A construction-toy brand sells building-block vehicles to families and wants a radio-controlled armoured police SUV at 1:12 scale, made for it under contract. Children from eight years build the body by hand, without tools, then drive it on hard floors, short carpet and dry paving. They open the front doors, turn the roof gun, hit furniture and rebuild. It sits in the middle of the price range: cost matters, but loose joints or missing pieces would bring returns.

The car must accept the brand's existing blocks: 8.0 mm pitch; pin holes 4.9 mm, counterbored 6.2 mm; studs 4.8 by 1.7 mm; cross axles 4.8 mm across with 1.8 mm arms; bars 3.2 mm; plates 3.2 mm high. It is driven from the brand's 2.4 GHz hand controller or phone app, and charges from any USB-C lead. The battery must not be reachable without a tool.

| Need | Target or limit |
|---|---|
| Volume | 60,000 a year |
| Size, wheels straight, doors shut | within 360 × 170 × 150 mm |
| Mass | at most 850 g |
| Speed, hard floor | 4.5 to 6 km/h |
| Climb | 10% ramp, 1 m long, from rest |
| Turning radius, middle of rear axle | at most 600 mm |
| Ground clearance | at least 15 mm |
| Electrical rating | 3.7 V, 3 W average |
| Run time | 0.4 h |
| Full charge | within 3 h |
| Control range | at least 20 m |
| Front doors | open at least 80°, stay where left |
| Roof gun | full turn |
| Hand load on finished car | 50 N downward |
| Push to fit any loose piece | at most 70 N |
| Full-speed wall hit | nothing broken; pieces may come off |
| Standards | EN 71, EN IEC 62115 |

# The design

**What the child builds and what arrives ready**

The first question is who builds the gearbox. A child could build it from blocks, but a pin's 4.7 mm shank has 0.2 mm of room in its 4.9 mm hole, and small gears want about 0.08 mm of backlash. Wiring and the battery also need a tool-locked enclosure. So motors, gears, steering, cell and board go into a closed chassis unit with a tub 56 mm wide and 23.8 mm high, and pin holes along its top rails. Everything above and around it is blocks.

The tyre is 62.4 mm in diameter, which puts the axles 31.2 mm up. The unit reaches 11.9 mm below them and the hatch screw's head another 1.6 mm, so 17.7 mm of clearance remains.

**Enough push at walking speed**

I size the drive at the 850 g limit. On a 10% ramp, with 3% assumed for rolling, the tyres need 0.85 × 9.81 × 0.13 = 1.08 N, or 0.034 N m at the axle. A size 130 motor gives 1.3 mN m rated, and about 4.1 mN m at a 1.8 A current limit.

Two 3:1 stages give only 0.031 N m at that limit, so the car would not climb; at the motor's rated torque it would also run at 13.6 km/h. A third stage of 36:14 makes 23.1:1. The axle then gets 0.023 N m rated and 0.073 N m at the limit, with 8% lost at each mesh. At 3.7 V, speed at rated torque is 451 rpm × 0.196 m = 88 m/min, or 5.3 km/h, but on a hard floor, where only the assumed 3% of rolling drag loads the motor, it would be about 6.2 km/h. So the board holds the motor to 3.4 V on average, however full the cell is. That takes 6.6 × 0.3 / 3.7 = 0.5 km/h off, from an unloaded 6.6 km/h, and leaves 4.8 and 5.7 km/h. The ramp asks about 0.94 A, above the 0.75 A that the motor's fuse holds, but it lasts about a second. The electronics cut the motor after 10 s over 0.75 A, or after 1 s at stall.

I drive the rear wheels only, since driven front wheels would need joints through the steering. There is no differential; the inner rear tyre scrubs in a bend, and its drag on carpet and paving is still to be worked out.

The gears are module 0.5. At the last mesh the peak tooth force is 0.073 / 0.009 = 8.1 N on a 4 mm face, roughly 15 MPa at the tooth root. Nylon and acetal alternate along the train, so unlike plastics meet at every mesh. The two cluster gears turn on 2 mm steel pins held between the housing halves.

**Steering that can hold any angle**

A motor working against a centring spring is cheap, but it gives left, straight and right only, and spends current on the spring. I use a second 130 motor, two 3:1 stages and a toothed tie bar, with a slide potentiometer that reports the bar's place. The bar moves 6 mm each way on 16 mm arms, which gives 22° at the stops; the board brakes at 21°. The turning radius is 196 / tan 21° = 511 mm.

The bar has 2.6 N at the motor's rated torque and 6.6 N at a 1.5 A limit. I estimate that the tyres ask 1.2 N. There is no slip clutch: a knock turns the train backward until the stops take it. Both knuckles turn by the same angle, so the front tyres scrub a little too.

**Axles under a child's hand**

The worst case for an axle is 50 N pressed down over one wheel, which then carries 50 + 1.7 = 52 N. The tyre's middle stands 15.3 mm outside its bearing, front and rear. That makes about 790 N mm on a section modulus of about 7 mm³, or 113 MPa. Acetal would yield, and nylon with 30% glass holds only some 110 MPa once it has taken up moisture. So the rear axle and both stub axles are polyarylamide with 50% glass, which holds about twice that but is dearer and more brittle. The other cross axles stay acetal.

Pushing a wheel on is the other load. I estimate 57 N for a rim. At the rear, a 7 mm collar on the axle bears on the right wall, at 57 / 18.8 = 3 MPa; from the other side, a shoulder presses the last gear against a ribbed bearer. At the front, a web stands 0.2 mm behind the stub axle's domed head and takes the push at any steering angle.

**Cell and board**

The average draw is 3 W, so 0.4 h needs 1.2 Wh. A 3.7 V, 0.4 Ah pouch cell holds 1.48 Wh and lies low in the middle of the car. Its hatch hooks in by a tongue and closes with one captive M2 screw in a brass insert. Charging at 0.25 A takes 1.6 h plus the taper. The charger reaches the cell only through the switch's off side, so the car can't run on the lead.

The board lies face down between hatch and drive motor, so that switch, USB-C socket and status lamp reach the floor. The three plugs can't be swapped. The leads stay inside the housing: the steering leads run forward beside the battery bay, and the drive leads round the motor's cradle.

**A body that grips but still comes apart**

The sides are built in three layers, 56, 64 and 72 mm from the centre line. The outer faces lie at 75.9 mm, just inside the tyres at 76.5 mm. Each sill hangs on two L beams with two pins apiece in the chassis, since a single pin would let an arm swing toward a tyre.

Beams, plates, tiles and panels are ABS, for stiffness and steady size. Pins are acetal, because their split ends must spring many times. At this volume all of these are injection moulded. That asks for 0.6° of draft, thin walls, pockets between beam holes and slides for crosswise holes. Every gripping diameter is held within a 0.08 mm band. Studs interfere by 0.08 mm nominally, in walls that can give. The builder's cross holes grip on two tips only and are clear elsewhere, so the ring springs oval instead of splitting. The headlamps are clear polycarbonate. The tyres are pressed natural rubber, stretched over two ribs on the rim.

The moving hinges use pin holes without draft, so a friction pin holds any setting. Each front door hangs on one friction pin and one free axle, and shuts against a beam. The bumper wings each turn on one pin, so a buffer on the nose rail stands behind each and keeps it out of the steered tyre's path. The bonnet hangs on two pins, whose grip alone would let a press on its rear edge tip it. So a prop under each rear corner ends 0.18 mm above the front arch's beams. It is 6.1 mm high, since two plates, at 6.4 mm, would foul them.

**Order of building and repair**

In the factory the motors, gears, sensor, axles and tie bar go into the base; then come the board, the motors' plugs, the cover and six screws. The cell and hatch go in last, from below. The child pins on sills and nose rails, then the nose, bonnet, doors, rear walls, roof and gun, and pushes the wheels on last. Wheels pull off again, the cell needs one screw, and the gears need the six.

**Check against the brief**

- Volume: moulding suits 60,000 cars a year; neither tooling nor pieces are costed yet.
- Existing blocks: pitch, holes, studs, axles, bars and plates are drawn to the brief's sizes; grip on the brand's own pieces is to be tested.
- Size: met, 323 × 153 × 131 mm. At full lock the front tyres reach about 171 mm across.
- Mass: about 700 g budgeted against 850 g; not shown until the pieces are added up and weighed.
- Speed: not yet sure. The 3.4 V limit gives 4.8 km/h at rated torque and 5.7 km/h on a hard floor, only 5% under 6 km/h on an assumed drag; with no drag at all it would be 6.1 km/h. The voltage limit must be reset once the motors' spread is measured. Carpet is to be tested.
- Ramp: met by calculation at 850 g.
- Turning radius: 511 mm by geometry; to be tested with the scrubbing tyres.
- Clearance: met, 17.7 mm.
- Rating and run time: 1.48 Wh / 3 W = 0.49 h; met if the average draw holds.
- Charge: 1.6 h plus taper; to be tested. For any USB-C lead the board needs 5.1 kΩ from each CC pin to ground, which isn't drawn yet.
- Range: to be tested, with the brand's controller and app.
- Doors: the angle is met, 92°; how well the pins hold them is to be tested. Gun: met, no stop.
- Hand load: met by calculation for the axles, but missed at the bonnet's rear corners. The nose lies 44.0 mm above the axles and the headlamps' tops 43.8 mm, so it sinks only 0.2 mm before they carry it. The rear edge sinks 0.18 × 19.9 / 15.8 = 0.2 mm before the props stand on their beams. A press on one corner then puts 50 × 19.9 / 15.8 = 63 N on its prop, or 1.6 MPa in the prop's walls. But the arch's L beam takes that 32 mm ahead of a pin hole, where the counterbored hole leaves a section modulus of 18 mm³: 63 × 32 / 18 = 112 MPa, well over twice what ABS holds. The arch needs a post from the nose rail. How far the bonnet's middle bows between the two is to be tested. Over one wheel the load brings an axle to 113 MPa, about half of what its polyarylamide holds. Elsewhere to be tested, the headlamps' bar, the pinned roof and kingpins too.
- Push to fit: the rim is the hardest at an estimated 57 N with 0.06 mm of grip. The bands allow 0.14 mm, or about 133 N, over the 70 N limit, and at their other end no grip at all; so its bore must be eased and both bore and axle held closer, then tested with children.
- Wall hit: ½ × 0.7 × 1.58² = 0.87 J at the capped 5.7 km/h, met first by the bumper tubes; to be tested with the more brittle axles.
- Standards: the hatch needs a tool and its screw stays captive; the rest is to be tested.

The weak spots are my own doing. The rear hatch only tilts, 9.5° out and 25.5° in. Each of the bonnet's props holds by a single stud, and if a child leaves them out, a press on the rear edge can tip the bonnet; so the prop must become part of a piece that can't be left out. The lamps are unlit, and nothing is sealed against water.

design.py (build123d, millimetres) builds the pieces and their assembly, and ends with product, the parts list, where each made piece names the folder of its shop programs. Its other words: bodies: what moves as one, the first standing still; joins: how the copies of a body hold; joints: a tree, each at 0 in the pose drawn; stops: copies that meet at the end of a range; loops: pins that close a linkage; couples: gears, screws, belts and cables; rolls: how it runs on the floor; cables: drawn only; order: each copy with the way it comes from, and how far; show: about six seconds of the product at work; along: threaded on before the wire is fixed; yearly: how many are made in a year; spec: the ratings, loads, sizes and flows of such a product; drives: what moves each axis; tolerances: datums, sizes and fits that matter, by piece. Part 1 of 3:

FILE: design.py
"""Radio-controlled police SUV, 1:12: a kit of building blocks on a ready-made chassis unit.

x runs to the car's left, y to its tail and z up; the front axle lies over the origin.
"""

import math
from collections import defaultdict
from contextlib import contextmanager
from functools import cache

from build123d import *


# ---- The block system: every mating face has the customary sizes of 8 mm building blocks
PITCH = 8.0
PLAY = 0.2  # between neighbouring blocks
GRIP = 0.08  # interference of studs between a block's walls, of friction pins' ribs and of clips, which all give
SNUG = 0.06  # interference in closed bores: cross holes, bar bores, round sockets
EASE = 0.08  # clearance of a cross hole or bar bore beside its two gripping lands
BAND = 0.08  # width of the band for every gripping face, male and female, as it comes from the mould
DRAFT = 0.6
GATE_ROOM = 0.6  # in front of a gate, whose stub stands up to 0.5 proud
SHUT_OFF = 4  # lean of an opening on whose sides the mould's halves meet
HOLE = 4.9
COUNTERBORE = 6.2
HOLE_LAND = 6.2  # length of a pin hole between its counterbores
BEAM_WIDTH = 7.4
BEAM_THICK = PITCH - PLAY
THIN_THICK = PITCH / 2 - PLAY / 2
BEND = math.degrees(math.atan2(4, 3))  # a bent beam's leg would meet the grid 5 pitches from its corner
POCKET = ((0, 1.0), (1.2, 2.6), (-1.2, 2.6))  # coring between two holes
POCKET_WEB = 1.4
PIN = HOLE + GRIP  # over a friction pin's ribs
SHANK = 4.7  # of every pin: its room in the hole takes up the error of pitch between two beams
PIN_RIB = (0.6, 35, 2.8)  # radius, angle from the middle of each sprung half, and start from the collar's middle
PIN_LIP = 5.5
PIN_RIDGE = 5.1  # half way along a long pin, where it can't spring as far
PIN_TIP = 4.7
PIN_END = 7.8  # from the collar's middle
PIN_SLOT = 1.0
PIN_SLOT_DEPTH = 6.2
COLLAR = 1.5
AXLE = 4.8
AXLE_ARM = 1.8
AXLE_HEAD = (6.0, 0.9)  # across, and thick at its rim
LEAD_IN = 0.4
BAR = 3.2
STUD = 4.8
STUD_HEIGHT = 1.7
STUD_LEAD = 0.3
PLATE = 3.2
BRICK = 9.6
SKIN = 1.1  # top of a plate or tile
SIDE_WALL = (BEAM_THICK - STUD + GRIP) / 2
UNDER_TUBE = PITCH * math.sqrt(2) - STUD + GRIP
UNDER_PIN = BAR
TILE_EDGE = 0.2
CONNECTOR = 7.6  # round connectors
CONNECTOR_REACH = 1.5 * PITCH - PLAY / 2
CROSS_FLOOR = PITCH / 2 + PLAY - GATE_ROOM  # of an arm's cross hole, from the hub: clear of the gate on an axle's end
LIP_WINDOW = (1.8, 5.6)  # lets a pin's lip spring out inside a long bore
BUSH_WAIST = 6.6
CLIP = 6.0
CLIP_MOUTH = 2.8
CLIP_TIP = 2.2
KNEE = 135
STRUT = 6.4
STRUT_GRIP = 4.0  # length of a window strut's lands

# Holes of straight elements: o round and + cross, through the thickness; O round and x cross, through the width
BEAMS = {f"Beam {n}": "o" * n for n in (1, 3, 4, 5, 7, 8, 9, 11, 13, 15)} | {"Hub beam": "o+o", "Bumper arm": "+oooo"}
CROSS_BEAMS = {f"Cross beam {n}": ("oO" * n)[:n] for n in (5, 9, 11, 13, 15)} | {"End block": "xoo", "Middle block": "oxo"}
# Holes, then where the second leg turns off and by how much
ANGLE_BEAMS = {"Bent beam": ("+ooooo+", 3, BEND), "L beam": ("ooooooo", 4, 90), "Short L beam": ("ooooo", 3, 90)}
AXLES = {f"Axle {n}": n for n in (2, 5, 12)}
# Studs along and across; a tile is laid with its gated side, +y, away from its neighbours
PLATES = {f"Plate {b}x{a}": (a, b) for b, a in ((1, 1), (1, 2), (1, 3), (1, 4), (1, 6), (1, 8), (1, 10), (2, 3), (2, 6), (2, 14))}
TILES = {f"Tile {b}x{a}": (a, b) for b, a in ((1, 2), (1, 4), (1, 6), (1, 8), (1, 10), (2, 2), (2, 6), (4, 6))}
# Studs along the full row, and the wing beside it: where it starts, where it reaches its width, and that width
WEDGES = {"Wedge tile": (2, -1, 1, 1), "Wedge plate": (3, -1.5, 1.5, 1), "Hood wedge": (2, 5, 0.75, 1)}
WEDGE_TIP = 1.0  # a wing ends in a land, not a feather edge
HEADER_SLOPE = (PLATE, 2 * PLATE)  # thin and thick edge
HEADER_PLAY = 0.6
FENDERS = {"Hood fender": (7, 2.4), "Cowl fender": (4, PLAY / 2)}  # studs, and how much each end is set back
FENDER_SECTION = ((-3.9, 0), (5.2, 0), (5.2, 0.6), (0.9, 6.4), (-3.9, 6.4))
SEAM = (0.4, 0.3)  # width and depth; a row of small slopes is one piece, with their seams
FENDER_SEAMS = {"Hood fender": (-2.5, -0.5, 1.5), "Cowl fender": (-1, 1)}  # in pitches from the middle
HOOD_WEDGE_SEAM = 2.5
HOOD_PROP = 6.1  # height; two plates would foul the beams under the hood's rear corners
HOLE_RIM = 0.4  # stands round the face holes of panels
CORNER_TILE_RADIUS = 5.2
LOUVRE_BAR = 1.6
DOOR_STUDS = 4
DOOR_THICK = 4.8
DOOR_RIB = (2.6, 0.9)  # width and height of the cross and its border
HANDLE_HEIGHT = 7.4
CLIP_REACH = 3.6  # of the post's clip past its tile
HEADLAMP = (15.6, 3.2, 5.0)  # diameter, rim height, crown height
PANEL_WALL = 1.2
ROOF_PANEL = (11, 5)
ROOF_EDGE_HOLES = (-3, -1, 1, 3)
ROOF_FACE_HOLES = 4
QUARTER_HOLES = (4, 2)  # spacing, along and up
QUARTER_EDGE_HOLES = (1, 3)
QUARTER_BODY = (-11.9, 39.9, -3.9, 19.9)  # front, rear, lower and upper edge
QUARTER_FIN = ((39, -3.9), (68, -3.9), (55, 29), (52, 29), (52, 19.9), (39, 19.9))
STEERING_WHEEL = (23.4, 2.8)  # over the rim, and the rim's thickness
BREECH = (15.8, 12.8)  # across and long
NECK = 5.0  # of round bricks and cones, a little fuller than a stud
BAR_SEAT = STUD_HEIGHT + GATE_ROOM  # the gun's bars stand clear of the studs under them
BARREL = 6 * PITCH - PLAY - BAR_SEAT
BARREL_RING = (4.6, 2.4, 7.0)  # diameter, length, and set back from the muzzle
POST_BAR = 4 * PITCH - PLAY
SHORT_BAR = 3 * PITCH - PLAY - BAR_SEAT

# ---- Wheels
TYRE = 62.4
TYRE_WIDTH = 20.0
TYRE_WALL = 1.8
TYRE_STRETCH = 0.6  # of its bore over the rim
TYRE_SHOULDER = 1.6
TREAD_BLOCKS = 28
TREAD_GROOVES = (-4.8, -1.6, 1.6, 4.8)
TREAD_ZIGZAG = 0.9
GROOVE = (0.7, 0.6)  # width and depth
SIDE_NOTCH = 3.0
SIDE_RING = (43.0, 0.3)  # a step in each side wall: across and deep
RIM = 36.8
RIM_WIDTH = 18.0
RIM_WALL = 2.0
RIM_BEAD = (39.0, 2.0)  # over the two ribs that keep the tyre, and their width
RIM_WEB = 1.6
RIM_HOLES = 6
TRACK = 133.0
WHEELBASE = 24.5 * PITCH
AXLE_HEIGHT = TYRE / 2
HUB_INSET = 2.0  # from the rim's inner edge
HUB_X = TRACK / 2 - RIM_WIDTH / 2 + HUB_INSET + BEAM_THICK / 2  # middle of a rim's hub
AXLE_END = HUB_X + BEAM_THICK / 2 - PLAY

# ---- Chassis unit, measured from its split, which lies at axle height
WALL = 1.4
RIB = 1.2
CORNER = WALL / 2  # inside radius between walls
ROOT = WALL / 4  # radius at the foot of ribs and bosses
HALF_HEIGHT = 1.5 * PITCH - PLAY / 2
TUB_WIDTH = 7 * PITCH
TUB_FRONT = -25.2
TUB_REAR = 216.0
NOSE_RAMP = (-17.0, 12)  # where the floor starts to rise toward the nose, and how steeply
FLOOR = HALF_HEIGHT - WALL
RAIL_X = 4  # in pitches, as are the holes
DECK_HOLES = (3, 7, 11, 15, 16, 19, 23)
SILL_ARMS = (9, 17)
SILL_HOLES = tuple(y + k for y in SILL_ARMS for k in (0, 1))  # two pins lock each arm
CASE_SCREWS = ((-28, -24), (28, -24), (15, 28), (14, 146), (-12, 209), (12, 209))
SCREW = (2.2, 8.0, 4.2, 1.8)  # tapping screw: thread, length, head, head height
PILOT = 1.7
SCREW_CLEAR = 2.5
BOSS = 5.0
SPIGOT = 1.2
LOCATORS = CASE_SCREWS[2:4]  # the middle spigots set the halves lengthwise
SPIGOT_SLOT = 0.4  # the others' holes are so much longer, for the halves' shrinkage
SCREW_WELL = (8.0, 5.0)  # outside and inside
REAR_BUSH_X = HUB_X - PITCH
AXLE_FLOAT = 1.5 * PLAY  # the rear axle's end play, each way
BEARING_END = REAR_BUSH_X - BEAM_THICK / 2 - AXLE_FLOAT  # the rear axle is carried out to its bushes
AXLE_COLLAR = 7.0  # on the rear axle, inside the right wall
AXLE_SHOULDER = 4.6  # fills its flutes behind the gear, inside the gear's gate

# Steering: the rack moves both knuckles, and a slide potentiometer tells the board where it stands
KINGPIN_X = 44.0
KINGPIN = 4.8
KNUCKLE_HEIGHT = 8.8
KINGPIN_ARM = (18.0, 8.8)  # at the root and at the tip
STEERING_ARM = 2 * PITCH
LOCK = 22  # at the rack's lugs; the board steers to 21 degrees and brakes there
RACK_TRAVEL = round(STEERING_ARM * math.sin(math.radians(LOCK)), 2)
RACK = (5.8, 4.3, 8.2)  # width, underside and top
RACK_TEETH = 11
RACK_RELIEF = 0.6  # its teeth stop short of its rear face, and pass the first gear's pinion
RACK_STOP = 2.4
RACK_EYE = (7.6, 1.3, 2.2)  # across, slot travel, underside
SENSOR = (24.0, 8.0, 4.0)
SENSOR_AT = (-12.0, -15.0, -8.0)  # middle of its underside
SENSOR_LEVER = (3.0, 1.2, 10.0)
SENSOR_TRAVEL = 14.0
SENSOR_TAG = (0.8, 2.0, 0.3)
SENSOR_TAGS = (-10.8, -9.0, -7.2)  # from its middle: supply, wiper, ground
SENSOR_SEATS = (-5, 5)  # ribs under it, and the cover's posts over it
SENSOR_POST = 3.0
RUN = 0.1  # running clearance in moulded bores
STUB_X = KINGPIN_X - PITCH / 2 - RUN  # where a stub axle's head bears
STUB_DOME = math.hypot(KINGPIN_X - STUB_X + AXLE_HEAD[1], AXLE_HEAD[0] / 2)  # the head is domed about the kingpin
STUB_BACKING = KINGPIN_X - STUB_DOME - PLAY  # a web ends here, and takes the push when a wheel goes on

# Spur gears; each train runs along its motor's shaft from the can's face, and sideways from that shaft
MODULE = 0.5
SHIFT = 0.3
BACKLASH = 0.08
PINION_TEETH = 12
WHEEL_TEETH = 36
OUTPUT_TEETH = 14
STAGE = MODULE * (PINION_TEETH + WHEEL_TEETH) / 2
LAST_STAGE = MODULE * (OUTPUT_TEETH + WHEEL_TEETH) / 2
MOTOR_PINION = (3.0, 8.0)
FIRST_GEAR = (3.7, 6.7, 12.0)  # wheel from, to, and the pinion's end
SECOND_GEAR = (8.7, 11.5, 17.6)
AXLE_GEAR = (13.0, 17.0)
GEAR_ROOM = (1.5, 18.4)  # between the two ribs that carry the pins
GEAR_HUB = 4.4
SPACER = (4.0, 2.2)  # nylon sleeve for M2, outside and bore; it keeps a wheel's face, where the gate is, off the rib
SPACERS = {"Short spacer": 2, "Long spacer": 7}
GEAR_PIN = (2.0, 24.0, -1.7)  # ISO 2338 pin, and where it starts
DRIVE_MOTOR_AT = Pos(4, WHEELBASE - LAST_STAGE - 2 * STAGE)
STEERING_MOTOR_AT = Pos(-STAGE, -1) * Rot(0, 0, -90)
DRIVE_RATIO = (WHEEL_TEETH / PINION_TEETH) ** 2 * WHEEL_TEETH / OUTPUT_TEETH
STEERING_RATIO = (WHEEL_TEETH / PINION_TEETH) ** 2
RACK_RADIUS = MODULE * OUTPUT_TEETH / 2

# Size 130 motor
CAN = (20.1, 15.1, 25.0)  # diameter, flats, length
END_CAP = 5.0
MOTOR_BOSS = (6.1, 1.6)
MOTOR_SHAFT = (2.0, 9.0)
TERMINAL = (0.4, 2.0, 3.0, 6.6)  # thick, wide, long, from the shaft
MOTOR_RPM = 13000
MOTOR_RATED = 0.0013  # N m
MOTOR_STALL = 0.0066
IDLE_AMPS = 0.2
STALL_AMPS = 2.8
MESH_EFFICIENCY = 0.92

# Cell, hatch, board, switch and plugs
CELL = (20.0, 38.0, 7.5)  # a 752036 pouch cell, with its protection board folded over the front end
CELL_VOLTS = 3.7
DRIVE_LIMIT = 1.8  # amps at which each bridge chops
DRIVE_VOLTS = 3.4  # to which the board holds the drive motor on average, however full the cell is
STEERING_LIMIT = 1.5
CELL_PEAK = 3.0  # amps from the cell with both motors stalled and chopped
MOTOR_FUSE = 0.75  # amps that each motor's resettable fuse holds; it trips at twice that
CHARGE_AMPS = 0.25
BAY = (23.0, 42.0, 81.0, 102.0)  # width, front, the cell's rear stop, rear of the opening
BAY_ROOF = -2.2
CELL_X = -1.2  # its leads lie beside it, and are long enough to lift it out before the plug is drawn
CELL_RIBS = (52, 72)
HATCH = (25.6, 34.5, 1.5)  # width, front, thickness
HATCH_TONGUE = (10.0, 3.0, 1.2)  # width, reach, thickness
HATCH_SWING = 10
HATCH_SCREW_AT = (0, 38.5)
HATCH_SCREW = (2.0, 6.0, 4.0, 1.6)  # captive M2: thread, length, head, head height
HATCH_WAIST = (1.4, 2.5)  # of that screw, under its head
INSERT = (3.0, 4.0, 6.4)  # outside, length, boss
BOARD = (52.0, 44.0, 1.6)
BOARD_CORNER = 1.5
BOARD_AT = Pos(0, 118, -0.4) * Rot(0, 180, 0)  # parts face down, toward hatch and switch slot
BOARD_SCREWS = ((-18, -18), (18.5, 5))
CHARGE_SOCKET = (3.2, 8.94, 10.0)  # USB Type-C receptacle, upright
CHARGE_MOUTH = (2.56, 8.34, 6.2)
CHARGE_TONGUE = (0.7, 6.7, 4.5)
CHARGE_AT = (-22, -9.5)
SWITCH = (12.7, 6.6, 6.4)  # SS-12D10
SWITCH_LEVER = (3.9, 3.0, 5.0)
SWITCH_TRAVEL = 2.2
SWITCH_PINS = (4.7, 1.6)  # pitch and hole
SWITCH_AT = (-12, -2.5)
LED_AT = (-22.6, -2)
# Side entry: JST PH for the drive motor (two ways) and the steering motor with its sensor (five), JST XH for the cell; no plug fits another's socket
SOCKET = {"Motor": (5.9, 7.6, 4.8), "Steering": (11.9, 7.6, 4.8), "Cell": (7.4, 11.5, 6.1)}
PLUG = {"Motor": (4.7, 6.9, 3.4), "Steering": (10.7, 6.9, 3.4), "Cell": (5.8, 7.5, 4.1)}
PLUG_OUT = {"Motor": 2.2, "Steering": 2.2, "Cell": 3.5}  # from the socket's middle
PLUG_TRAVEL = 6.1
POLES = {"Motor": 2.0, "Steering": 2.0, "Cell": 2.5}
WIRE = 1.1  # 26 AWG
CELL_WIRE = 1.4  # 24 AWG
SENSOR_WIRE = 0.8  # 30 AWG
WIRE_BEND = 3.6
SOCKETS = {"cell": ("Cell", 0, -19.2, 0), "steering": ("Steering", 18.5, -18.2, 0), "drive": ("Motor", 12, 18.2, 180)}

# ---- Angles at which the hinged panels are set
HOOD_SLOPE = 10
GRILLE_LEAN = 15
WING_SWEEP = 14
POST_RAKE = 41
POST_SPLAY = 6
MIDDLE_POST_RAKE = 36
WINDOW_LEAN = 15
QUARTER_LEAN = 29
HATCH_LEAN = 25
HATCH_RANGE = (-25.5, 9.5)  # from the roof's uprights to the quarter panels' fins
WHEEL_TURN = 30
DOOR_RANGE = (-1, 92)

LOW = (Align.CENTER, Align.CENTER, Align.MIN)
HIGH = (Align.CENTER, Align.CENTER, Align.MAX)


# ======== Features that many blocks share


def flare(depth, angle=DRAFT):
    """How far a drafted wall moves over that depth."""
    return depth * math.tan(math.radians(angle))


def turned(*profile):
    """A solid of revolution about z, from (radius, z) corners."""
    with BuildPart() as part:
        with BuildSketch(Plane.XZ):
            Polygon(*profile, align=None)
        revolve(axis=Axis.Z)
    return part.part


def drafted(sketch, start, end, taper=DRAFT):
    """A sketch raised from one height to another, and narrowing as it goes."""
    with BuildPart() as part:
        extrude(Plane.XY.offset(start) * sketch, amount=abs(end - start), dir=(0, 0, math.copysign(1, end - start)), taper=taper)
    return part.part


def rectangle(x0, x1, y0, y1, radius=0.0):
    with BuildSketch() as plan:
        with Locations(((x0 + x1) / 2, (y0 + y1) / 2)):
            RectangleRounded(x1 - x0, y1 - y0, radius) if radius else Rectangle(x1 - x0, y1 - y0)
    return plan.sketch


@cache
def pin_hole(below=PITCH / 2, above=PITCH / 2):
    """A pin hole along z, counterbored at both ends and drafted from its middle."""
    land, bore, seat = HOLE_LAND / 2, HOLE / 2, COUNTERBORE / 2
    ends = [[(bore + flare(land), way * land), (seat, way * land), (seat + flare(far - land), way * far), (0, way * far)] for way, far in ((-1, below), (1, above))]
    return turned(*ends[0][::-1], (bore, 0), *ends[1])


@cache
def edge_hole(counterbore=COUNTERBORE):
    """A pin hole that one slide forms: counterbored at +z, open into a hollow at -z."""
    land, bore, seat = HOLE_LAND / 2, (PIN - GRIP) / 2, counterbore / 2
    return turned((0, -land - 0.3), (bore, -land - 0.3), (bore, land), (seat, land), (seat, PITCH / 2), (0, PITCH / 2))


@cache
def cross(grow=0.0):
    """The section of a cross axle."""
    with BuildSketch() as section:
        Rectangle(PITCH, AXLE_ARM + grow)
        Rectangle(AXLE_ARM + grow, PITCH)
        Circle((AXLE + grow) / 2, mode=Mode.INTERSECT)
    return section.sketch


@cache
def sprung_bore(diameter):
    """Grips on two opposite lands, toward y, and is clear elsewhere, so that the ring round it springs oval."""
    with BuildSketch() as section:
        Circle((diameter + EASE) / 2)
        Rectangle(AXLE_ARM + EASE, PITCH, mode=Mode.SUBTRACT)
        Circle((diameter - SNUG) / 2)
    return section.sketch


@cache
def cross_hole(length=PITCH):
    """Grips two tips of an axle, or a bar between two corners; the flanks are clear and carry the torque. A bush goes on with 9 N, a beam with 15, a rim with 57."""
    with BuildPart() as hole:
        with BuildSketch():
            add(cross(EASE))
            add(sprung_bore(AXLE), mode=Mode.INTERSECT)
            add(sprung_bore(BAR), rotation=45)
        extrude(amount=length / 2, both=True)
    return hole.part


@cache
def beam_pockets():
    with BuildPart() as pockets:
        with BuildSketch(Plane.XY.offset(PITCH / 2)):
            Polygon(*POCKET, align=None)
        extrude(amount=(POCKET_WEB - PITCH) / 2, taper=2 * DRAFT)
        mirror(about=Plane.XY)
        mirror(about=Plane.XZ)
    return pockets.part


def hole_places(holes, corner=None, turn=0):
    """Where a beam's holes lie. A straight beam starts at its first hole; an angle beam has its corner at the origin and its first leg along +x."""
    if corner is None:
        return [Vector(k * PITCH, 0) for k in range(len(holes))]
    second = Vector(1, 0).rotate(Axis.Z, 180 - turn)
    return [Vector((corner - k) * PITCH, 0) if k <= corner else second * (k - corner) * PITCH for k in range(len(holes))]


def grid(count):
    """Stud positions of a row, about its middle."""
    return [(k - (count - 1) / 2) * PITCH for k in range(count)]


# ======== Beams and connectors


def beam(holes, corner=None, turn=0):
    places = hole_places(holes, corner, turn)
    legs = [(places[0], places[-1])] if corner is None else [(places[0], places[corner]), (places[corner], places[-1])]
    with BuildPart() as part:
        with BuildSketch():
            for a, b in legs:
                SlotCenterPoint((a + b) / 2, b, BEAM_WIDTH) if len(holes) > 1 else Circle(BEAM_WIDTH / 2)
        extrude(amount=BEAM_THICK / 2, both=True, taper=DRAFT)
        tools = [Pos(at) * (pin_hole() if kind == "o" else Rot(0, 0, -turn * (k > (corner or 0))) * cross_hole()) for k, (kind, at) in enumerate(zip(holes, places))]
        for k, (a, b) in enumerate(zip(places, places[1:])):
            if turn < 90 or corner not in (k, k + 1):
                tools.append(Plane((a + b) / 2, x_dir=b - a, z_dir=(0, 0, 1)) * beam_pockets())
        add(tools, mode=Mode.SUBTRACT)
    return part.part


def cross_beam(holes):
    """A beam whose holes run two ways; each end is rounded about its own hole."""
    length = (len(holes) - 1) * PITCH
    with BuildPart() as part:
        with BuildSketch():
            SlotCenterPoint((length / 2, 0), (length, 0), BEAM_WIDTH)
            if holes[0] == "x":
                Rectangle(BEAM_THICK, BEAM_WIDTH)
        extrude(amount=BEAM_THICK / 2, both=True, taper=DRAFT)
        if holes[0] == "x":
            with BuildSketch(Plane.XZ):
                Rectangle(PITCH, 2 * PITCH, align=(Align.MAX, Align.CENTER))
                Ellipse(BEAM_WIDTH / 2, BEAM_THICK / 2, mode=Mode.SUBTRACT)
            extrude(amount=PITCH, both=True, mode=Mode.SUBTRACT)
            # That end is waisted like a bush
            with BuildSketch(Plane.XZ):
                with Locations((-PITCH / 4, 0)):
                    Rectangle(PITCH, 2 * PITCH)
                Circle(BUSH_WAIST / 2, mode=Mode.SUBTRACT)
            extrude(amount=BEAM_WIDTH / 2 - SKIN, both=True, mode=Mode.SUBTRACT)
        tool = {"o": pin_hole(), "O": Rot(90, 0, 0) * pin_hole(), "x": Rot(90, 0, 0) * cross_hole()}
        add([Pos(at) * tool[kind] for kind, at in zip(holes, hole_places(holes))], mode=Mode.SUBTRACT)
    return part.part


def make_link():
    with BuildPart() as link:
        with BuildSketch():
            SlotCenterPoint((PITCH / 2, 0), (PITCH, 0), BEAM_WIDTH)
        extrude(amount=THIN_THICK / 2, both=True, taper=DRAFT)
        with Locations((0, 0), (PITCH, 0)):
            add(cross_hole(), mode=Mode.SUBTRACT)
    return link.part


def along_arm(angle):
    """A plane whose z runs out along a connector's arm."""
    return Plane((0, 0, 0), x_dir=(0, 0, 1), z_dir=Vector(1, 0).rotate(Axis.Z, angle))


def lip_window():
    """Lets a pin's lip spring out in an arm along x; the face that it catches on stays square."""
    far = PITCH - HOLE_LAND / 2
    with BuildPart() as window:
        extrude(rectangle(far - LIP_WINDOW[0] / 2 - PLAY, far, -LIP_WINDOW[1] / 2, LIP_WINDOW[1] / 2), amount=PITCH / 2, both=True, taper=-DRAFT)
        split(bisect_by=Plane.YZ.offset(far), keep=Keep.BOTTOM)
    return window.part


def connector(*arms, thick=BEAM_THICK):
    """A hub with a pin hole along z, and round arms (angle, "+" for an axle, "o" for a pin or "." for one that ends in a bar)."""
    with BuildPart() as part:
        with BuildSketch():
            Circle(BEAM_WIDTH / 2)
        extrude(amount=thick / 2, both=True, taper=DRAFT)
        for angle, kind in arms:
            with Locations(along_arm(angle)):
                Cylinder({"+": BEAM_WIDTH - PLAY, "o": CONNECTOR, ".": STRUT}[kind] / 2, CONNECTOR_REACH, align=LOW)
        add(pin_hole(), mode=Mode.SUBTRACT)
        for angle, kind in arms:
            with Locations(along_arm(angle) * Pos(0, 0, PITCH)):
                if kind == ".":
                    add(bar(PITCH + PITCH / 2))
                else:
                    add(cross_hole(2 * (PITCH - CROSS_FLOOR)) if kind == "+" else edge_hole(PIN_LIP + PLAY), mode=Mode.SUBTRACT)
            if kind == "o":
                add(lip_window(), rotation=(0, 0, angle), mode=Mode.SUBTRACT)
    return part.part


CONNECTORS = {"Straight connector": ((0, "o"), (180, "o")), "End connector": ((0, "+"),), "Elbow connector": ((180, "+"), (270, "+")), "Knee connector": ((0, "+"), (KNEE, "."))}


def make_axle_joiner():
    with BuildPart() as joiner:
        Cylinder(CONNECTOR / 2, 2 * PITCH - PLAY)
        chamfer(joiner.edges().filter_by(GeomType.CIRCLE), TILE_EDGE)
        add(cross_hole(2 * PITCH), rotation=(0, 0, 90), mode=Mode.SUBTRACT)
        Box(AXLE_ARM + EASE, PITCH, LIP_WINDOW[0], mode=Mode.SUBTRACT)
    return joiner.part


def make_pin_tube():
    with BuildPart() as tube:
        Cylinder(CONNECTOR / 2, 2 * PITCH - PLAY)
        with Locations(Pos(0, 0, PITCH / 2), Rot(180, 0, 0) * Pos(0, 0, PITCH / 2)):
            add(edge_hole(PIN_LIP + PLAY), mode=Mode.SUBTRACT)
        Box(LIP_WINDOW[1], PITCH, LIP_WINDOW[0], mode=Mode.SUBTRACT)
    return tube.part


def make_bush():
    end, flange = BEAM_THICK / 2, BEAM_THICK / 2 - SKIN
    with BuildPart() as bush:
        add(turned((0, -end), (BEAM_WIDTH / 2, -end), (BEAM_WIDTH / 2, -flange), (BUSH_WAIST / 2, LEAD_IN - flange), (BUSH_WAIST / 2, flange - LEAD_IN), (BEAM_WIDTH / 2, flange), (BEAM_WIDTH / 2, end), (0, end)))
        add(cross_hole(), mode=Mode.SUBTRACT)
    return bush.part


# ======== Pins, axles and bars; a pin's collar lies at its origin


@cache
def pin_ribs():
    """The section of a friction pin's four ribs, two on each sprung half."""
    radius, angle, _ = PIN_RIB
    centre = Vector(PIN / 2 - radius, 0).rotate(Axis.Z, angle)
    with BuildSketch() as section:
        RectangleRounded(2 * (centre.X + radius), 2 * (centre.Y + radius), radius)
        Circle((BAR - GRIP) / 2, mode=Mode.SUBTRACT)
    return section.sketch


@cache
def pin_shank(modules=1, friction=True):
    """From the collar's middle along +z: hollow and slotted, with a lip at its end that is ramped both ways, so that it pulls out again."""
    r, bore, lip, catch = SHANK / 2, (BAR - GRIP) / 2, PIN_LIP / 2, (PITCH + HOLE_LAND) / 2
    last, between, foot = (modules - 1) * PITCH, [k * PITCH + catch for k in range(modules - 1)], (PIN - SHANK) / 2
    ridges = [p for z in between for p in ((r, z - foot), (PIN_RIDGE / 2, z + PLAY / 2), (PIN_RIDGE / 2, z + LEAD_IN), (r, z + COLLAR / 2))]
    with BuildPart() as shank:
        add(turned((bore, 0), (lip, 0), (lip, COLLAR / 2), (r, COLLAR / 2), *ridges, (r, last + catch - foot), (lip, last + catch + lip - PIN / 2), (PIN_TIP / 2, last + PIN_END), (bore, last + PIN_END)))
        # The lip dies away toward the slot, where the halves can't give
        with BuildSketch(Plane.XY.offset(last + catch - PLAY)):
            Rectangle(PITCH, PITCH)
            SlotOverall(PIN_LIP + PLAY / 2, HOLE, mode=Mode.SUBTRACT)
        extrude(amount=COLLAR, mode=Mode.SUBTRACT)
        for k in range(modules * friction):
            extrude(Plane.XY.offset(k * PITCH + PIN_RIB[2]) * pin_ribs(), amount=catch + PLAY / 2 - PIN_RIB[2])
        with Locations((0, 0, last + PIN_END)):
            Box(PIN_SLOT, PITCH, 2 * PIN_SLOT_DEPTH - (modules - 1) * 2, mode=Mode.SUBTRACT)
        for z in between:
            with Locations((0, 0, z - COLLAR)):
                Box(PIN_SLOT, PITCH, PITCH - LEAD_IN, mode=Mode.SUBTRACT)
    return shank.part


def double_pin(modules, friction=True):
    with BuildPart() as pin:
        add([pin_shank(modules, friction), Rot(0, 180, 0) * pin_shank(1, friction)])
    return pin.part


def make_pin():
    return double_pin(1)


def make_smooth_pin():
    return double_pin(1, friction=False)


def make_long_pin():
    return double_pin(2)


def axle_length(start, end):
    """A cross axle along z, with a lead-in at both ends."""
    with BuildPart() as shaft:
        extrude(Plane.XY.offset(start) * cross(), amount=end - start)
        r = AXLE / 2
        add(turned((0, start), (r - LEAD_IN, start), (r + LEAD_IN, start + 2 * LEAD_IN), (r + LEAD_IN, end - 2 * LEAD_IN), (r - LEAD_IN, end), (0, end)), mode=Mode.INTERSECT)
    return shaft.part


def make_axle_pin():
    with BuildPart() as pin:
        add([Rot(0, 180, 0) * pin_shank(), axle_length(-COLLAR / 2, PIN_END)])
        Cylinder(PIN_LIP / 2, COLLAR / 2, align=HIGH)
    return pin.part


def make_stud_pin():
    with BuildPart() as pin:
        add(Rot(0, 180, 0) * pin_shank())
        add(studs([(0, 0)], 0))
        Cylinder((BAR - GRIP) / 2, PITCH, mode=Mode.SUBTRACT)
    return pin.part


def make_eye_pin():
    """A pin along +x on an eye along z, whose bore has no draft, so that it holds a hinge's setting."""
    with BuildPart() as eye:
        with BuildSketch():
            Circle(BEAM_WIDTH / 2)
        extrude(amount=BEAM_THICK / 2, both=True, taper=DRAFT)
        with Locations(Rot(0, 90, 0)):
            Cylinder(PIN_LIP / 2, PITCH / 2, align=LOW)
        add(Plane((PITCH / 2, 0, 0), x_dir=(0, 1, 0), z_dir=(1, 0, 0)) * pin_shank())
        add([edge_hole(), Rot(180, 0, 0) * edge_hole()], mode=Mode.SUBTRACT)
    return eye.part


def axle(modules):
    half = modules * PITCH / 2 - PLAY
    return axle_length(-half, half)


def make_rear_axle():
    """Trapped in the housing while wheels go on and off: one way by its collar, the other by the gear on its shoulder."""
    with BuildPart() as shaft:
        add(axle_length(-AXLE_END, AXLE_END))
        with Locations((0, 0, WALL + AXLE_FLOAT - TUB_WIDTH / 2)):
            Cylinder(AXLE_COLLAR / 2, COLLAR, align=LOW)
        with Locations((0, 0, DRIVE_MOTOR_AT.position.X + AXLE_GEAR[0] - LEAD_IN)):
            Cylinder(AXLE_SHOULDER / 2, COLLAR, align=HIGH)
    return shaft.part


def make_stub_axle():
    """Its head lies at its origin."""
    with BuildPart() as stub:
        add(axle_length(-AXLE_HEAD[1], AXLE_END - STUB_X))
        with BuildSketch(Plane.XZ):
            with Locations((0, KINGPIN_X - STUB_X)):
                Circle(STUB_DOME)
            Rectangle(AXLE_HEAD[0] / 2, PITCH, align=(Align.MIN, Align.MAX), mode=Mode.INTERSECT)
        revolve(axis=Axis.Z)
    return stub.part


def bar(length):
    with BuildPart() as rod:
        Cylinder(BAR / 2, length, align=LOW)
        chamfer(rod.edges().filter_by(GeomType.CIRCLE), LEAD_IN - PLAY / 2)
    return rod.part


def make_post_bar():
    return bar(POST_BAR)


def make_short_bar():
    return bar(SHORT_BAR)


def make_window_strut():
    """A sleeve that grips a bar near its origin."""
    end, r, bore = 1.5 * PITCH - PLAY, STRUT / 2, (BAR + PLAY) / 2
    with BuildPart() as strut:
        add(turned((0, 0), (r, 0), (r, end - TILE_EDGE), (r - TILE_EDGE, end), (bore + PLAY / 2, end), (bore, STRUT_GRIP), (0, STRUT_GRIP)))
        extrude(sprung_bore(BAR), amount=STRUT_GRIP, mode=Mode.SUBTRACT)
    return strut.part


def make_barrel():
    diameter, length, back = BARREL_RING
    with BuildPart() as barrel:
        add(bar(BARREL))
        with Locations((0, 0, BARREL - back)):
            Cylinder(diameter / 2, length, align=HIGH)
    return barrel.part


# ======== Plates, tiles and slopes; the origin is the middle of the underside, and studs point along +z


def underside_posts(long, wide):
    """Where the tubes of a wide block, or the pins of a narrow one, stand."""
    return [(x, y) for x in grid(long - 1) for y in (grid(wide - 1) or [0])]


def underside(long, wide, depth=PLATE - SKIN, short=0.0):
    """The hollow under a block, which grips studs between its walls and posts."""
    with BuildPart() as hollow:
        with BuildSketch():
            Rectangle(long * PITCH - PLAY - 2 * (SIDE_WALL + short), wide * PITCH - PLAY - 2 * SIDE_WALL)
            if long > 1:
                with Locations(*underside_posts(long, wide)):
                    Circle((UNDER_TUBE if wide > 1 else UNDER_PIN) / 2, mode=Mode.SUBTRACT)
                    if wide > 1:
                        Circle((STUD - SNUG) / 2)
        extrude(amount=depth)
    return hollow.part


def studs(places, height=PLATE):
    stud = turned((0, 0), (STUD / 2, 0), (STUD / 2, STUD_HEIGHT - STUD_LEAD), (STUD / 2 - STUD_LEAD, STUD_HEIGHT), (0, STUD_HEIGHT))
    return [Pos(x, y, height) * stud for x, y in places]


def block(long, wide, studded):
    with BuildPart() as part:
        with BuildSketch():
            Rectangle(long * PITCH - PLAY, wide * PITCH - PLAY)
        extrude(amount=PLATE, taper=DRAFT)
        chamfer(part.edges().group_by(Axis.Z)[-1], TILE_EDGE)
        add(underside(long, wide), mode=Mode.SUBTRACT)
        if studded:
            add(studs((x, y) for x in grid(long) for y in grid(wide)))
    return part.part


def wedge_wing(name):
    """The corners of a wedge, whose wing lies on the +y side of its full row."""
    long, start, full, width = WEDGES[name]
    end, side = long * PITCH / 2 - PLAY / 2, PITCH / 2 - PLAY / 2
    if name == "Hood wedge":
        return [(-end, -side), (-end, side + width * PITCH), (full * PITCH, side + width * PITCH), (start * PITCH, WEDGE_TIP - side), (start * PITCH, -side)]
    return [(-end, -side), (-end, side), (end, side + width * PITCH - PLAY), (end, -side)]


def wedge_notches(name, hand):
    """Room for the studs that stand under a wedge's slanted edge."""
    long = WEDGES[name][0]
    spots = [(1.75 * PITCH, PITCH), (3.5 * PITCH, 0)] if name == "Hood wedge" else [(x, PITCH) for x in grid(long)]
    return [Pos(x, hand * (y + 1)) * Box(STUD + 2 * PLAY, STUD + 2 * PLAY + 2, PLATE - SKIN, align=LOW, mode=Mode.PRIVATE) for x, y in spots]


def wedge(name, hand):
    """hand is 1 for the left wedge and -1 for the right."""
    long, wide = WEDGES[name][0], 2 if name == "Hood wedge" else 1
    with BuildPart() as part:
        with BuildSketch():
            Polygon(*[(x, hand * y) for x, y in wedge_wing(name)][::-hand], align=None)
        extrude(amount=PLATE, taper=DRAFT)
        add([Pos(0, hand * (wide - 1) * PITCH / 2) * underside(long, wide), *wedge_notches(name, hand)], mode=Mode.SUBTRACT)
        if name == "Hood wedge":
            with Locations((HOOD_WEDGE_SEAM * PITCH, 0, PLATE)):
                Box(SEAM[0], 4 * PITCH, SEAM[1], align=HIGH, mode=Mode.SUBTRACT)
        if name == "Wedge plate":
            add(studs((x, 0) for x in grid(long)))
    return part.part


def make_louvre_tile():
    with BuildPart() as louvre:
        add(block(2, 1, False))
        add(louvre_slots(), mode=Mode.SUBTRACT)
    return louvre.part


def louvre_slots():
    width = BEAM_THICK / 2 - SIDE_WALL - LOUVRE_BAR / 2
    return [Pos(0, way * (LOUVRE_BAR + width) / 2, PLATE - SKIN - PLAY) * Box(3 * PITCH, width, PLATE, align=LOW, mode=Mode.PRIVATE) for way in (1, -1)]


def make_corner_tile():
    """Rounded at its +x, +y corner."""
    with BuildPart() as tile:
        with BuildSketch():
            Rectangle(BEAM_THICK, BEAM_THICK)
        extrude(amount=PLATE, taper=DRAFT)
        fillet(tile.edges().sort_by(Axis((0, 0, 0), (1, 1, 0)))[-1], CORNER_TILE_RADIUS)
        Cylinder((STUD - SNUG) / 2, PLATE - SKIN, align=LOW, mode=Mode.SUBTRACT)
    return tile.part


def make_lamp():
    with BuildPart() as lamp:
        with BuildSketch():
            Circle(BEAM_THICK / 2)
        extrude(amount=PLATE, taper=DRAFT)
        fillet(lamp.edges().group_by(Axis.Z)[-1], LEAD_IN)
        Cylinder((STUD - SNUG) / 2, PLATE - SKIN, align=LOW, mode=Mode.SUBTRACT)
    return lamp.part


def make_hood_prop():
    """Hangs by its stud under a rear corner of the hood, just above the beams of the front arch."""
    with BuildPart() as prop:
        with BuildSketch():
            Rectangle(BEAM_THICK, BEAM_THICK)
        extrude(amount=HOOD_PROP, taper=DRAFT)
        add(underside(1, 1, HOOD_PROP - SKIN), mode=Mode.SUBTRACT)
        add(studs([(0, 0)], HOOD_PROP))
    return prop.part


def headlamp_sockets():
    with BuildPart() as sockets:
        with BuildSketch():
            with PolarLocations(PITCH / math.sqrt(2), 4, start_angle=45):
                Circle((STUD - GRIP) / 2)
                Rectangle(BAR, BAR, align=(Align.MIN, Align.CENTER))
        extrude(amount=PLATE - SKIN)
    return sockets.part


def make_headlamp():
    diameter, rim, crown = HEADLAMP
    with BuildPart() as lens:
        with BuildSketch(Plane.XZ):
            with BuildLine():
                Polyline((0, crown), (0, crown - 1.5 * SKIN), (BAR / 2, crown - 1.5 * SKIN), (BAR / 2 + PLAY, 0), (diameter / 2, 0), (diameter / 2 - flare(rim), rim))
                TangentArc((0, crown), (diameter / 2 - flare(rim), rim), tangent=(1, 0))
            make_face()
        revolve(axis=Axis.Z)
        add(headlamp_sockets(), mode=Mode.SUBTRACT)
    return lens.part


def slope(section, long, length):
    """A block one stud wide, of that section in x and z, that runs along y."""
    with BuildPart() as part:
        with BuildSketch(Plane.XZ):
            Polygon(*section, align=None)
        extrude(amount=length / 2, both=True)
        with BuildSketch():
            xs = [x for x, _ in section]
            with Locations(((min(xs) + max(xs)) / 2, 0)):
                Rectangle(max(xs) - min(xs), length)
        extrude(amount=BRICK, taper=DRAFT, mode=Mode.INTERSECT)
        hollow = Rot(0, 0, 90) * underside(long, 1, PLATE - PLAY)
        add(hollow, mode=Mode.SUBTRACT)
    return part.part


def header_slope(long):
    thin, thick = HEADER_SLOPE
    half = BEAM_THICK / 2
    return slope(((-half, 0), (half, 0), (half, thin), (-half, thick)), long, long * PITCH - HEADER_PLAY)


def fender(name):
    (long, short), (width, depth) = FENDERS[name], SEAM
    with BuildPart() as part:
        with BuildSketch(Plane.XZ):
            Polygon(*FENDER_SECTION, align=None)
        extrude(amount=long * PITCH / 2, both=True)
        with BuildSketch():
            with Locations(((FENDER_SECTION[0][0] + FENDER_SECTION[1][0]) / 2, 0)):
                Rectangle(FENDER_SECTION[1][0] - FENDER_SECTION[0][0], long * PITCH - 2 * short)
        extrude(amount=BRICK, taper=DRAFT, mode=Mode.INTERSECT)
        add(Rot(0, 0, 90) * underside(long, 1, PLATE - PLAY, short - PLAY / 2), mode=Mode.SUBTRACT)
        for y in FENDER_SEAMS[name]:
            with BuildSketch(Plane.XZ.offset(-y * PITCH)):
                Polygon(*[(x, z - depth) for x, z in FENDER_SECTION[2:]], (-PITCH, BRICK), (PITCH, BRICK), align=None)
            extrude(amount=width / 2, both=True, mode=Mode.SUBTRACT)
    return part.part


def make_door_panel():
    side, (rib, height) = DOOR_STUDS * PITCH - PLAY, DOOR_RIB
    with BuildPart() as panel:
        with BuildSketch():
            Rectangle(side, side)
        extrude(amount=DOOR_THICK, taper=DRAFT)
        with BuildSketch(Plane.XY.offset(DOOR_THICK)):
            Rectangle(side - 2 * rib, side - 2 * rib)
            for turn in (45, -45):
                Rectangle(2 * side, rib, rotation=turn, mode=Mode.SUBTRACT)
        extrude(amount=-height, taper=10, mode=Mode.SUBTRACT)
        add(underside(DOOR_STUDS, DOOR_STUDS), mode=Mode.SUBTRACT)
    return panel.part


def clip_mouth(reach, length):
    """The bore of a clip at x = reach, along y, and its opening toward +x."""
    with BuildPart() as mouth:
        with BuildSketch(Plane.XZ):
            with Locations((reach, PLATE / 2)):
                Circle((BAR - GRIP) / 2)
                jaw = [(0, CLIP_MOUTH / 2), (BAR / 2 - PLAY, CLIP_MOUTH / 2), (CLIP_TIP, BAR / 2 - PLAY / 2), (CLIP_TIP, CLIP / 2), (CLIP, CLIP / 2)]
                Polygon(*[(x, -z) for x, z in jaw], *jaw[::-1], align=None)
        extrude(amount=length / 2, both=True)
    return mouth.part


def clipped(long, wide, reach, clips, width, studded):
    """A narrow block, long studs along x and wide along y, with clips for a bar at x = reach."""
    with BuildPart() as part:
        Box(long * PITCH - PLAY, wide * PITCH - PLAY, PLATE, align=LOW)
        for y in clips:
            with BuildSketch(Plane.XZ.offset(-y)):
                with Locations((reach, PLATE / 2)):
                    Circle(CLIP / 2)
                    Rectangle(reach - long * PITCH / 2 + PLAY, PLATE, align=(Align.MAX, Align.CENTER))
            extrude(amount=width / 2, both=True)
        add([Rot(0, 0, 90 * (wide > 1)) * underside(max(long, wide), 1), clip_mouth(reach, 3 * PITCH)], mode=Mode.SUBTRACT)
        if studded:
            add(studs((x, y) for x in grid(long) for y in grid(wide)))
    return part.part


def make_mirror_plate():
    return clipped(1, 2, PITCH, grid(2), BAR, True)


def make_middle_post():
    return clipped(3, 1, 1.5 * PITCH + CLIP_REACH, [0], STUD, False)


def make_handle_tile():
    with BuildPart() as tile:
        add(block(1, 1, False))
        for way in (1, -1):
            with BuildSketch(Plane.XZ.offset(way * (STUD + PLAY) / 2)):
                SlotCenterPoint((0, (HANDLE_HEIGHT + PLATE) / 2), (0, HANDLE_HEIGHT), STUD)
                with Locations((0, PLATE - PLAY)):
                    Rectangle(PITCH, PITCH, align=(Align.CENTER, Align.MAX), mode=Mode.SUBTRACT)
            extrude(amount=way * SKIN)
        with Locations((0, 0, HANDLE_HEIGHT)):
            Cylinder(BAR / 2, STUD + 2 * PLAY, rotation=(90, 0, 0))
    return tile.part


# ======== Panels


@cache
def hole_rim():
    top = BEAM_THICK / 2
    return turned((COUNTERBORE / 2 + PLAY / 4, top), (BEAM_WIDTH / 2, top), (BEAM_WIDTH / 2 - PLAY / 4, top + HOLE_RIM), (COUNTERBORE / 2 + PLAY / 2, top + HOLE_RIM))


def roof_panel_holes():
    """Face holes, and the planes of the edge holes with z pointing outward."""
    x, y = ((n - 1) * PITCH / 2 for n in ROOF_PANEL)
    face = [(i * ROOF_FACE_HOLES * PITCH, j * y) for i in (1, -1) for j in (1, -1)]
    edges = [Plane((k * PITCH, way * y, 0), z_dir=(0, way, 0)) for way in (1, -1) for k in ROOF_EDGE_HOLES]
    ends = [Plane((way * x, row, 0), z_dir=(way, 0, 0)) for way in (1, -1) for row in grid(ROOF_PANEL[1] - 2)]
    return face, edges + ends


def make_roof_panel():
    long, wide = (n * PITCH - PLAY for n in ROOF_PANEL)
    bar_depth = (BEAM_THICK + HOLE_LAND) / 2
    face, edges = roof_panel_holes()
    with BuildPart() as panel:
        with BuildSketch(Plane.XY.offset(-BEAM_THICK / 2)):
            RectangleRounded(long, wide, LEAD_IN)
        extrude(amount=BEAM_THICK, taper=DRAFT)
        with BuildSketch(Plane.XY.offset(-BEAM_THICK / 2)):
            Rectangle(long - 2 * bar_depth, wide - 2 * bar_depth)
            with GridLocations(2 * PITCH, 1, len(ROOF_EDGE_HOLES) - 1, 1):
                Rectangle(2 * PITCH - BEAM_WIDTH - PLAY, wide - 2 * PANEL_WALL)
            with GridLocations(long - bar_depth - PANEL_WALL / 2, wide - bar_depth - PANEL_WALL / 2, 2, 2):
                Rectangle(bar_depth - 1.5 * PANEL_WALL, bar_depth - 1.5 * PANEL_WALL)
            with Locations(*face):
                Rectangle(PITCH, PITCH, mode=Mode.SUBTRACT)
        extrude(amount=BEAM_THICK - PANEL_WALL, taper=DRAFT, mode=Mode.SUBTRACT)
        add([Pos(at) * pin_hole() for at in face] + [plane * edge_hole() for plane in edges], mode=Mode.SUBTRACT)
        add([Pos(at) * hole_rim() for at in face])
    return panel.part


def quarter_panel_holes(hand=1):
    """Face holes, and the planes of the holes in the front and lower edges; hand is -1 for the right panel."""
    along, up = (n * PITCH for n in QUARTER_HOLES)
    edges = [Plane((-PITCH, hand * up / 2, 0), z_dir=(-1, 0, 0))] + [Plane((k * PITCH, 0, 0), z_dir=(0, -hand, 0)) for k in QUARTER_EDGE_HOLES]
    return [(x, hand * y) for x in (0, along) for y in (0, up)], edges


def quarter_panel():
    face, edges = quarter_panel_holes()
    front, rear, lower, upper = QUARTER_BODY
    bottom, centre = Plane.XY.offset(-BEAM_THICK / 2), ((front + rear) / 2, (lower + upper) / 2)
    side = PITCH + 2 * PLAY
    boss = drafted(rectangle(-side / 2, side / 2, -side / 2, side / 2), PITCH / 2, -PITCH / 2)
    with BuildPart() as hollow:
        with BuildSketch(bottom), Locations(centre):
            Rectangle(rear - front - 2 * PANEL_WALL, upper - lower - 2 * PANEL_WALL)
        extrude(amount=BEAM_THICK - PANEL_WALL, taper=DRAFT)
        for at in [*face, *[plane.origin + plane.z_dir * (side - HOLE_LAND + PLAY / 2) / 2 for plane in edges]]:
            add(Pos(at) * boss, mode=Mode.SUBTRACT)
    with BuildPart() as panel:
        with BuildSketch(bottom), Locations(centre):
            Rectangle(rear - front, upper - lower)
        extrude(amount=BEAM_THICK, taper=DRAFT)
        with BuildSketch(bottom):
            Polygon(*QUARTER_FIN, align=None)
        extrude(amount=PLATE - LEAD_IN)
        add(hollow.part, mode=Mode.SUBTRACT)
        with BuildSketch(Plane.XY.offset(BEAM_THICK / 2)), Locations((Vector(face[0]) + Vector(face[-1])) / 2):
            for turn in (30, -30):
                Rectangle(3 * PITCH, DOOR_RIB[0], rotation=turn)
        extrude(amount=LEAD_IN)
        add([Pos(at) * pin_hole() for at in face] + [plane * edge_hole() for plane in edges], mode=Mode.SUBTRACT)
        add([Pos(at) * hole_rim() for at in face])
    return panel.part


def make_steering_wheel():
    across, rim = STEERING_WHEEL
    with BuildPart() as wheel:
        Torus((across - rim) / 2, rim / 2)
        with BuildSketch():
            Circle(BEAM_WIDTH / 2)
        extrude(amount=BEAM_THICK / 2, both=True, taper=DRAFT)
        with PolarLocations((across - rim) / 4, 3):
            Box((across - rim) / 2, BAR - LEAD_IN, PANEL_WALL + LEAD_IN)
        add(cross_hole(), mode=Mode.SUBTRACT)
    return wheel.part


# ======== Gun; its parts point along +z


def make_breech():
    """Turns on a long pin, whose hole runs along y."""
    across, long = BREECH
    with BuildPart() as breech:
        with BuildSketch(Plane.XY.offset(PLATE)):
            Rectangle(across, across)
        extrude(amount=long - PLATE, taper=DRAFT)
        with BuildSketch(Plane.XY.offset(PLATE)):
            Rectangle(across, across)
        extrude(amount=-PLATE, taper=DRAFT)
        with Locations((0, 0, PLATE)):
            Cylinder(COUNTERBORE / 2, across + 2 * LEAD_IN, rotation=(0, 90, 0))
            Cylinder(BAR / 2, 2 * across, rotation=(0, 90, 0), mode=Mode.SUBTRACT)
        inside = across - 2 * SIDE_WALL
        with BuildSketch():
            Rectangle(inside, inside)
        extrude(amount=PITCH - BEAM_WIDTH / 2, taper=DRAFT, mode=Mode.SUBTRACT)
        with BuildSketch():
            with GridLocations((inside + BEAM_WIDTH) / 2 - PLAY, 1, 2, 1):
                Rectangle((inside - BEAM_WIDTH) / 2, inside - PLAY)
            Rectangle(inside - PITCH / 2, LIP_WINDOW[0] + PLAY)
        extrude(amount=long - SKIN - PLAY, taper=DRAFT, mode=Mode.SUBTRACT)
        add([Plane((0, way * PITCH / 2, PITCH), z_dir=(0, way, 0)) * edge_hole() for way in (1, -1)], mode=Mode.SUBTRACT)
        add(studs([(x, y) for x in grid(2) for y in grid(2)], long))
    return breech.part


def make_jumper_plate():
    with BuildPart() as plate:
        add(block(2, 2, False))
        add(studs((x, 0) for x in grid(2)))
    return plate.part


def round_brick(top):
    """One stud across at its foot, top across at its shoulder; a bar grips in its neck."""
    socket, bore = (STUD - SNUG) / 2, BAR / 2 + PLAY
    with BuildPart() as brick:
        add(turned((socket, 0), (BEAM_THICK / 2, 0), (BEAM_THICK / 2 - flare(STUD_HEIGHT), STUD_HEIGHT), (top / 2, BRICK), (NECK / 2, BRICK), (NECK / 2, BRICK + STUD_HEIGHT),
                   (0, BRICK + STUD_HEIGHT), (0, BRICK - SKIN), (bore, BRICK - SKIN), (socket, PLATE - SKIN)))
        extrude(sprung_bore(BAR), amount=2 * BRICK, mode=Mode.SUBTRACT)
    return brick.part


def make_round_brick():
    return round_brick(BEAM_THICK - 2 * flare(BRICK))


def make_cone():
    return round_brick(NECK + 2 * LEAD_IN)

# ======== Wheels; the axis is z, and the dished side faces +z


def make_tyre():
    outer, half, bore, (width, depth) = TYRE / 2, TYRE_WIDTH / 2, (RIM - TYRE_STRETCH) / 2, GROOVE
    step, (ring, sunk) = math.pi * TYRE / TREAD_BLOCKS / 2, SIDE_RING
    with BuildPart() as tyre:
        with BuildSketch(Plane.XZ) as section:
            side = [(bore, half - TYRE_WALL), (bore, RIM_WIDTH / 2), (bore + TYRE_SHOULDER, half - sunk), (ring / 2, half - sunk), (ring / 2 + sunk, half), (outer - TYRE_SHOULDER / 2, half), (outer, half - TYRE_SHOULDER)]
            Polygon((outer - TYRE_WALL, half - TYRE_WALL), *side, *[(r, -z) for r, z in side[::-1]], (outer - TYRE_WALL, TYRE_WALL - half), align=None)
            fillet(section.vertices().filter_by(lambda v: abs(v.X - outer + TYRE_WALL) < PLAY), TYRE_SHOULDER)
        revolve(axis=Axis.Z)
        # One pitch of the tread: four zigzag grooves, and on each shoulder a cross groove and two notches
        with BuildSketch(Plane.YZ.offset(outer - depth), mode=Mode.PRIVATE) as tread:
            for z in TREAD_GROOVES:
                line = [(k * step, z + (-1) ** k * TREAD_ZIGZAG / 2) for k in (-1, 0, 1)]
                Polygon(*[(y, v - width / 2) for y, v in line], *[(y, v + width / 2) for y, v in line[::-1]], align=None)
            for way in (1, -1):
                with Locations(((way < 0) * step, way * (max(TREAD_GROOVES) + TREAD_ZIGZAG / 2 + half) / 2)):
                    Rectangle(width, half - max(TREAD_GROOVES) - TREAD_ZIGZAG / 2)
        grooves = [extrude(tread.sketch, amount=2 * depth, dir=(1, 0, 0), mode=Mode.PRIVATE)]
        notch = Box(SIDE_NOTCH, width + PLAY, 2 * depth, mode=Mode.PRIVATE)
        grooves += [Rot(0, 0, k * 180 / TREAD_BLOCKS) * Pos(outer - SIDE_NOTCH / 2, 0, way * half) * notch for way in (1, -1) for k in (0, 1)]
        add([Rot(0, 0, (k + 0.25) * 360 / TREAD_BLOCKS) * tool for k in range(TREAD_BLOCKS) for tool in grooves], mode=Mode.SUBTRACT)
    return tyre.part


def make_rim():
    """The origin is the middle of the hub, at the rim's inner side."""
    r, back, (bead, rib) = RIM / 2, -BEAM_THICK / 2 - HUB_INSET, RIM_BEAD
    middle, seat = back + RIM_WIDTH / 2, TYRE_WIDTH / 2 - TYRE_WALL - PLAY / 2
    with BuildPart() as rim:
        ribs = [(r, middle - seat), (bead / 2, middle - seat), (bead / 2, middle - seat + rib / 2), (r, middle - seat + rib)]
        add(turned((0, -RIM_WEB / 2), (r - RIM_WALL - 0.3, -RIM_WEB / 2), (r - RIM_WALL, back), (r, back), *ribs, *[(x, 2 * middle - z) for x, z in ribs[::-1]], (r, back + RIM_WIDTH),
                   (r - RIM_WALL, back + RIM_WIDTH), (r - RIM_WALL - 0.3, RIM_WEB / 2 + 1.5), (r - RIM_WALL - 1.8, RIM_WEB / 2), (0, RIM_WEB / 2)))
        with BuildSketch():
            Circle(BEAM_WIDTH / 2 + 1)
            with PolarLocations(PITCH, RIM_HOLES):
                Circle(PITCH / 2 + PLAY)
            Circle(PITCH)
        extrude(amount=BEAM_THICK / 2, both=True, taper=DRAFT)
        add([cross_hole()] + [Rot(0, 0, k * 360 / RIM_HOLES) * Pos(PITCH, 0) * pin_hole() for k in range(RIM_HOLES)], mode=Mode.SUBTRACT)
    return rim.part


# ======== Chassis unit; z = 0 is the split between base and cover


def tooth_outline(teeth, shift, gap_first=False):
    """Involute teeth with a pressure angle of 20 degrees; a tooth, or a gap, faces +x."""
    pressure, pitch = math.radians(20), MODULE * teeth / 2
    base, tip, root = pitch * math.cos(pressure), pitch + MODULE * (1 + shift), pitch - MODULE * (1.25 - shift)

    def involute(angle):
        return math.tan(angle) - angle

    def flank(radius, centre, way):
        half = (math.pi / 2 + 2 * shift * math.tan(pressure) - BACKLASH / MODULE / 2) / teeth + involute(pressure) - involute(math.acos(min(base / radius, 1)))
        return radius * math.cos(centre + way * half), radius * math.sin(centre + way * half)

    with BuildSketch() as outline:
        with BuildLine():
            for k in range(teeth):
                centre, following = (2 * math.pi * (n + gap_first / 2) / teeth for n in (k, k + 1))
                for way in (-1, 1):
                    ThreePointArc(*[flank(r, centre, way) for r in (root, (root + tip) / 2, tip)])
                Line(flank(tip, centre, -1), flank(tip, centre, 1))
                Line(flank(root, centre, 1), flank(root, following, -1))
        make_face()
    return outline.sketch


def make_motor_pinion():
    start, end = MOTOR_PINION
    with BuildPart() as pinion:
        extrude(Plane.XY.offset(start) * tooth_outline(PINION_TEETH, SHIFT), amount=end - start)
        bore = (MOTOR_SHAFT[0] - SNUG) / 2
        add(turned((0, start), (bore + 0.3, start), (bore, start + 0.3), (bore, end), (0, end)), mode=Mode.SUBTRACT)
    return pinion.part


def gear_wheel(start, end, hub):
    """A wheel with a thinner web between hub and rim."""
    rim, dish = MODULE * (WHEEL_TEETH / 2 - 4), (end - start - WALL) / 2
    with BuildPart() as wheel:
        extrude(Plane.XY.offset(start) * tooth_outline(WHEEL_TEETH, -SHIFT, True), amount=end - start)
        for face, way in ((start, 1), (end, -1)):
            add(turned((hub, face), (rim, face), (rim - dish / 2, face + way * dish), (hub + dish / 2, face + way * dish)), mode=Mode.SUBTRACT)
    return wheel.part


def cluster_gear(start, end, tip, teeth):
    last, hub, bore = GEAR_ROOM[1] - PLAY, GEAR_HUB / 2, (GEAR_PIN[0] + RUN) / 2
    with BuildPart() as gear:
        add(gear_wheel(start, end, MODULE * (teeth / 2 + 1.5)))
        extrude(Plane.XY.offset(end) * tooth_outline(teeth, SHIFT), amount=tip - end, taper=DRAFT)
        add(turned((0, tip), (hub, tip), (hub - flare(last - tip), last), (0, last)))
        add(turned((0, start), (bore + STUD_LEAD, start), (bore, start + STUD_LEAD), (bore + flare(last - start), last), (0, last)), mode=Mode.SUBTRACT)
    return gear.part


def spacer(length):
    with BuildPart() as sleeve:
        Cylinder(SPACER[0] / 2, length, align=LOW)
        chamfer(sleeve.edges().filter_by(GeomType.CIRCLE), PLAY)
        Cylinder(SPACER[1] / 2, length, align=LOW, mode=Mode.SUBTRACT)
    return sleeve.part


def make_short_spacer():
    return spacer(SPACERS["Short spacer"])


def make_long_spacer():
    return spacer(SPACERS["Long spacer"])


def make_first_gear():
    return cluster_gear(*FIRST_GEAR, PINION_TEETH)


def make_second_gear():
    return cluster_gear(*SECOND_GEAR, OUTPUT_TEETH)


def make_axle_gear():
    start, end = AXLE_GEAR
    with BuildPart() as gear:
        add(gear_wheel(start, end, BEAM_WIDTH / 2))
        with Locations((0, 0, start - LEAD_IN)):
            Cylinder(BEAM_WIDTH / 2, GEAR_ROOM[1] - PLAY - start + LEAD_IN, align=LOW)
        with Locations((0, 0, (start + end) / 2)):
            add(cross_hole(), mode=Mode.SUBTRACT)
    return gear.part


def make_rack():
    """The tie bar: teeth below, a slot for the sensor's lever, and a slotted eye for each steering arm."""
    (width, under, top), (eye, slot, eye_under) = RACK, RACK_EYE
    step, line, lean = math.pi * MODULE, RACK_RADIUS + SHIFT * MODULE, math.tan(math.radians(20))
    with BuildPart() as rack:
        with BuildSketch(Plane.XY.offset(under)):
            Rectangle(2 * KINGPIN_X, width)
            with Locations((KINGPIN_X, slot / 2), (-KINGPIN_X, slot / 2)):
                SlotCenterToCenter(slot, eye, rotation=90)
        extrude(amount=top - under, taper=DRAFT)
        with BuildSketch(Plane.XY.offset(under)):
            with Locations((KINGPIN_X, slot / 2), (-KINGPIN_X, slot / 2)):
                SlotCenterToCenter(slot, eye + SKIN, rotation=90)
        extrude(amount=eye_under - under)
        with BuildSketch(Plane.XZ.offset(width / 2)):
            half = step / 4 - BACKLASH / 4
            with Locations((STAGE, 0)), GridLocations(step, 1, RACK_TEETH, 1):
                Polygon((MODULE * lean - half, line - MODULE), (half - MODULE * lean, line - MODULE), (half + (under - line) * lean, under), (-half - (under - line) * lean, under), align=None)
        extrude(amount=RACK_RELIEF - width)
        with Locations(*[(way * (TUB_WIDTH / 2 + RACK_TRAVEL + RACK_STOP / 2), 0, top) for way in (1, -1)]):
            Box(RACK_STOP, width - 2 * PLAY, WALL, align=LOW)  # stops at full lock
        with BuildSketch(Plane.XY.offset(under)), Locations((SENSOR_AT[0], SENSOR_AT[1] + STEERING_ARM)):
            Rectangle(SENSOR_LEVER[0] - SNUG, SENSOR_LEVER[1] - SNUG)
        extrude(amount=top - under, mode=Mode.SUBTRACT)
        with BuildSketch(Plane.XY.offset(top)):
            with Locations((KINGPIN_X, slot / 2), (-KINGPIN_X, slot / 2)):
                SlotCenterToCenter(slot, AXLE + 2 * RUN + 2 * flare(top - eye_under), rotation=90)
        extrude(amount=eye_under - top, taper=DRAFT, mode=Mode.SUBTRACT)
    return rack.part
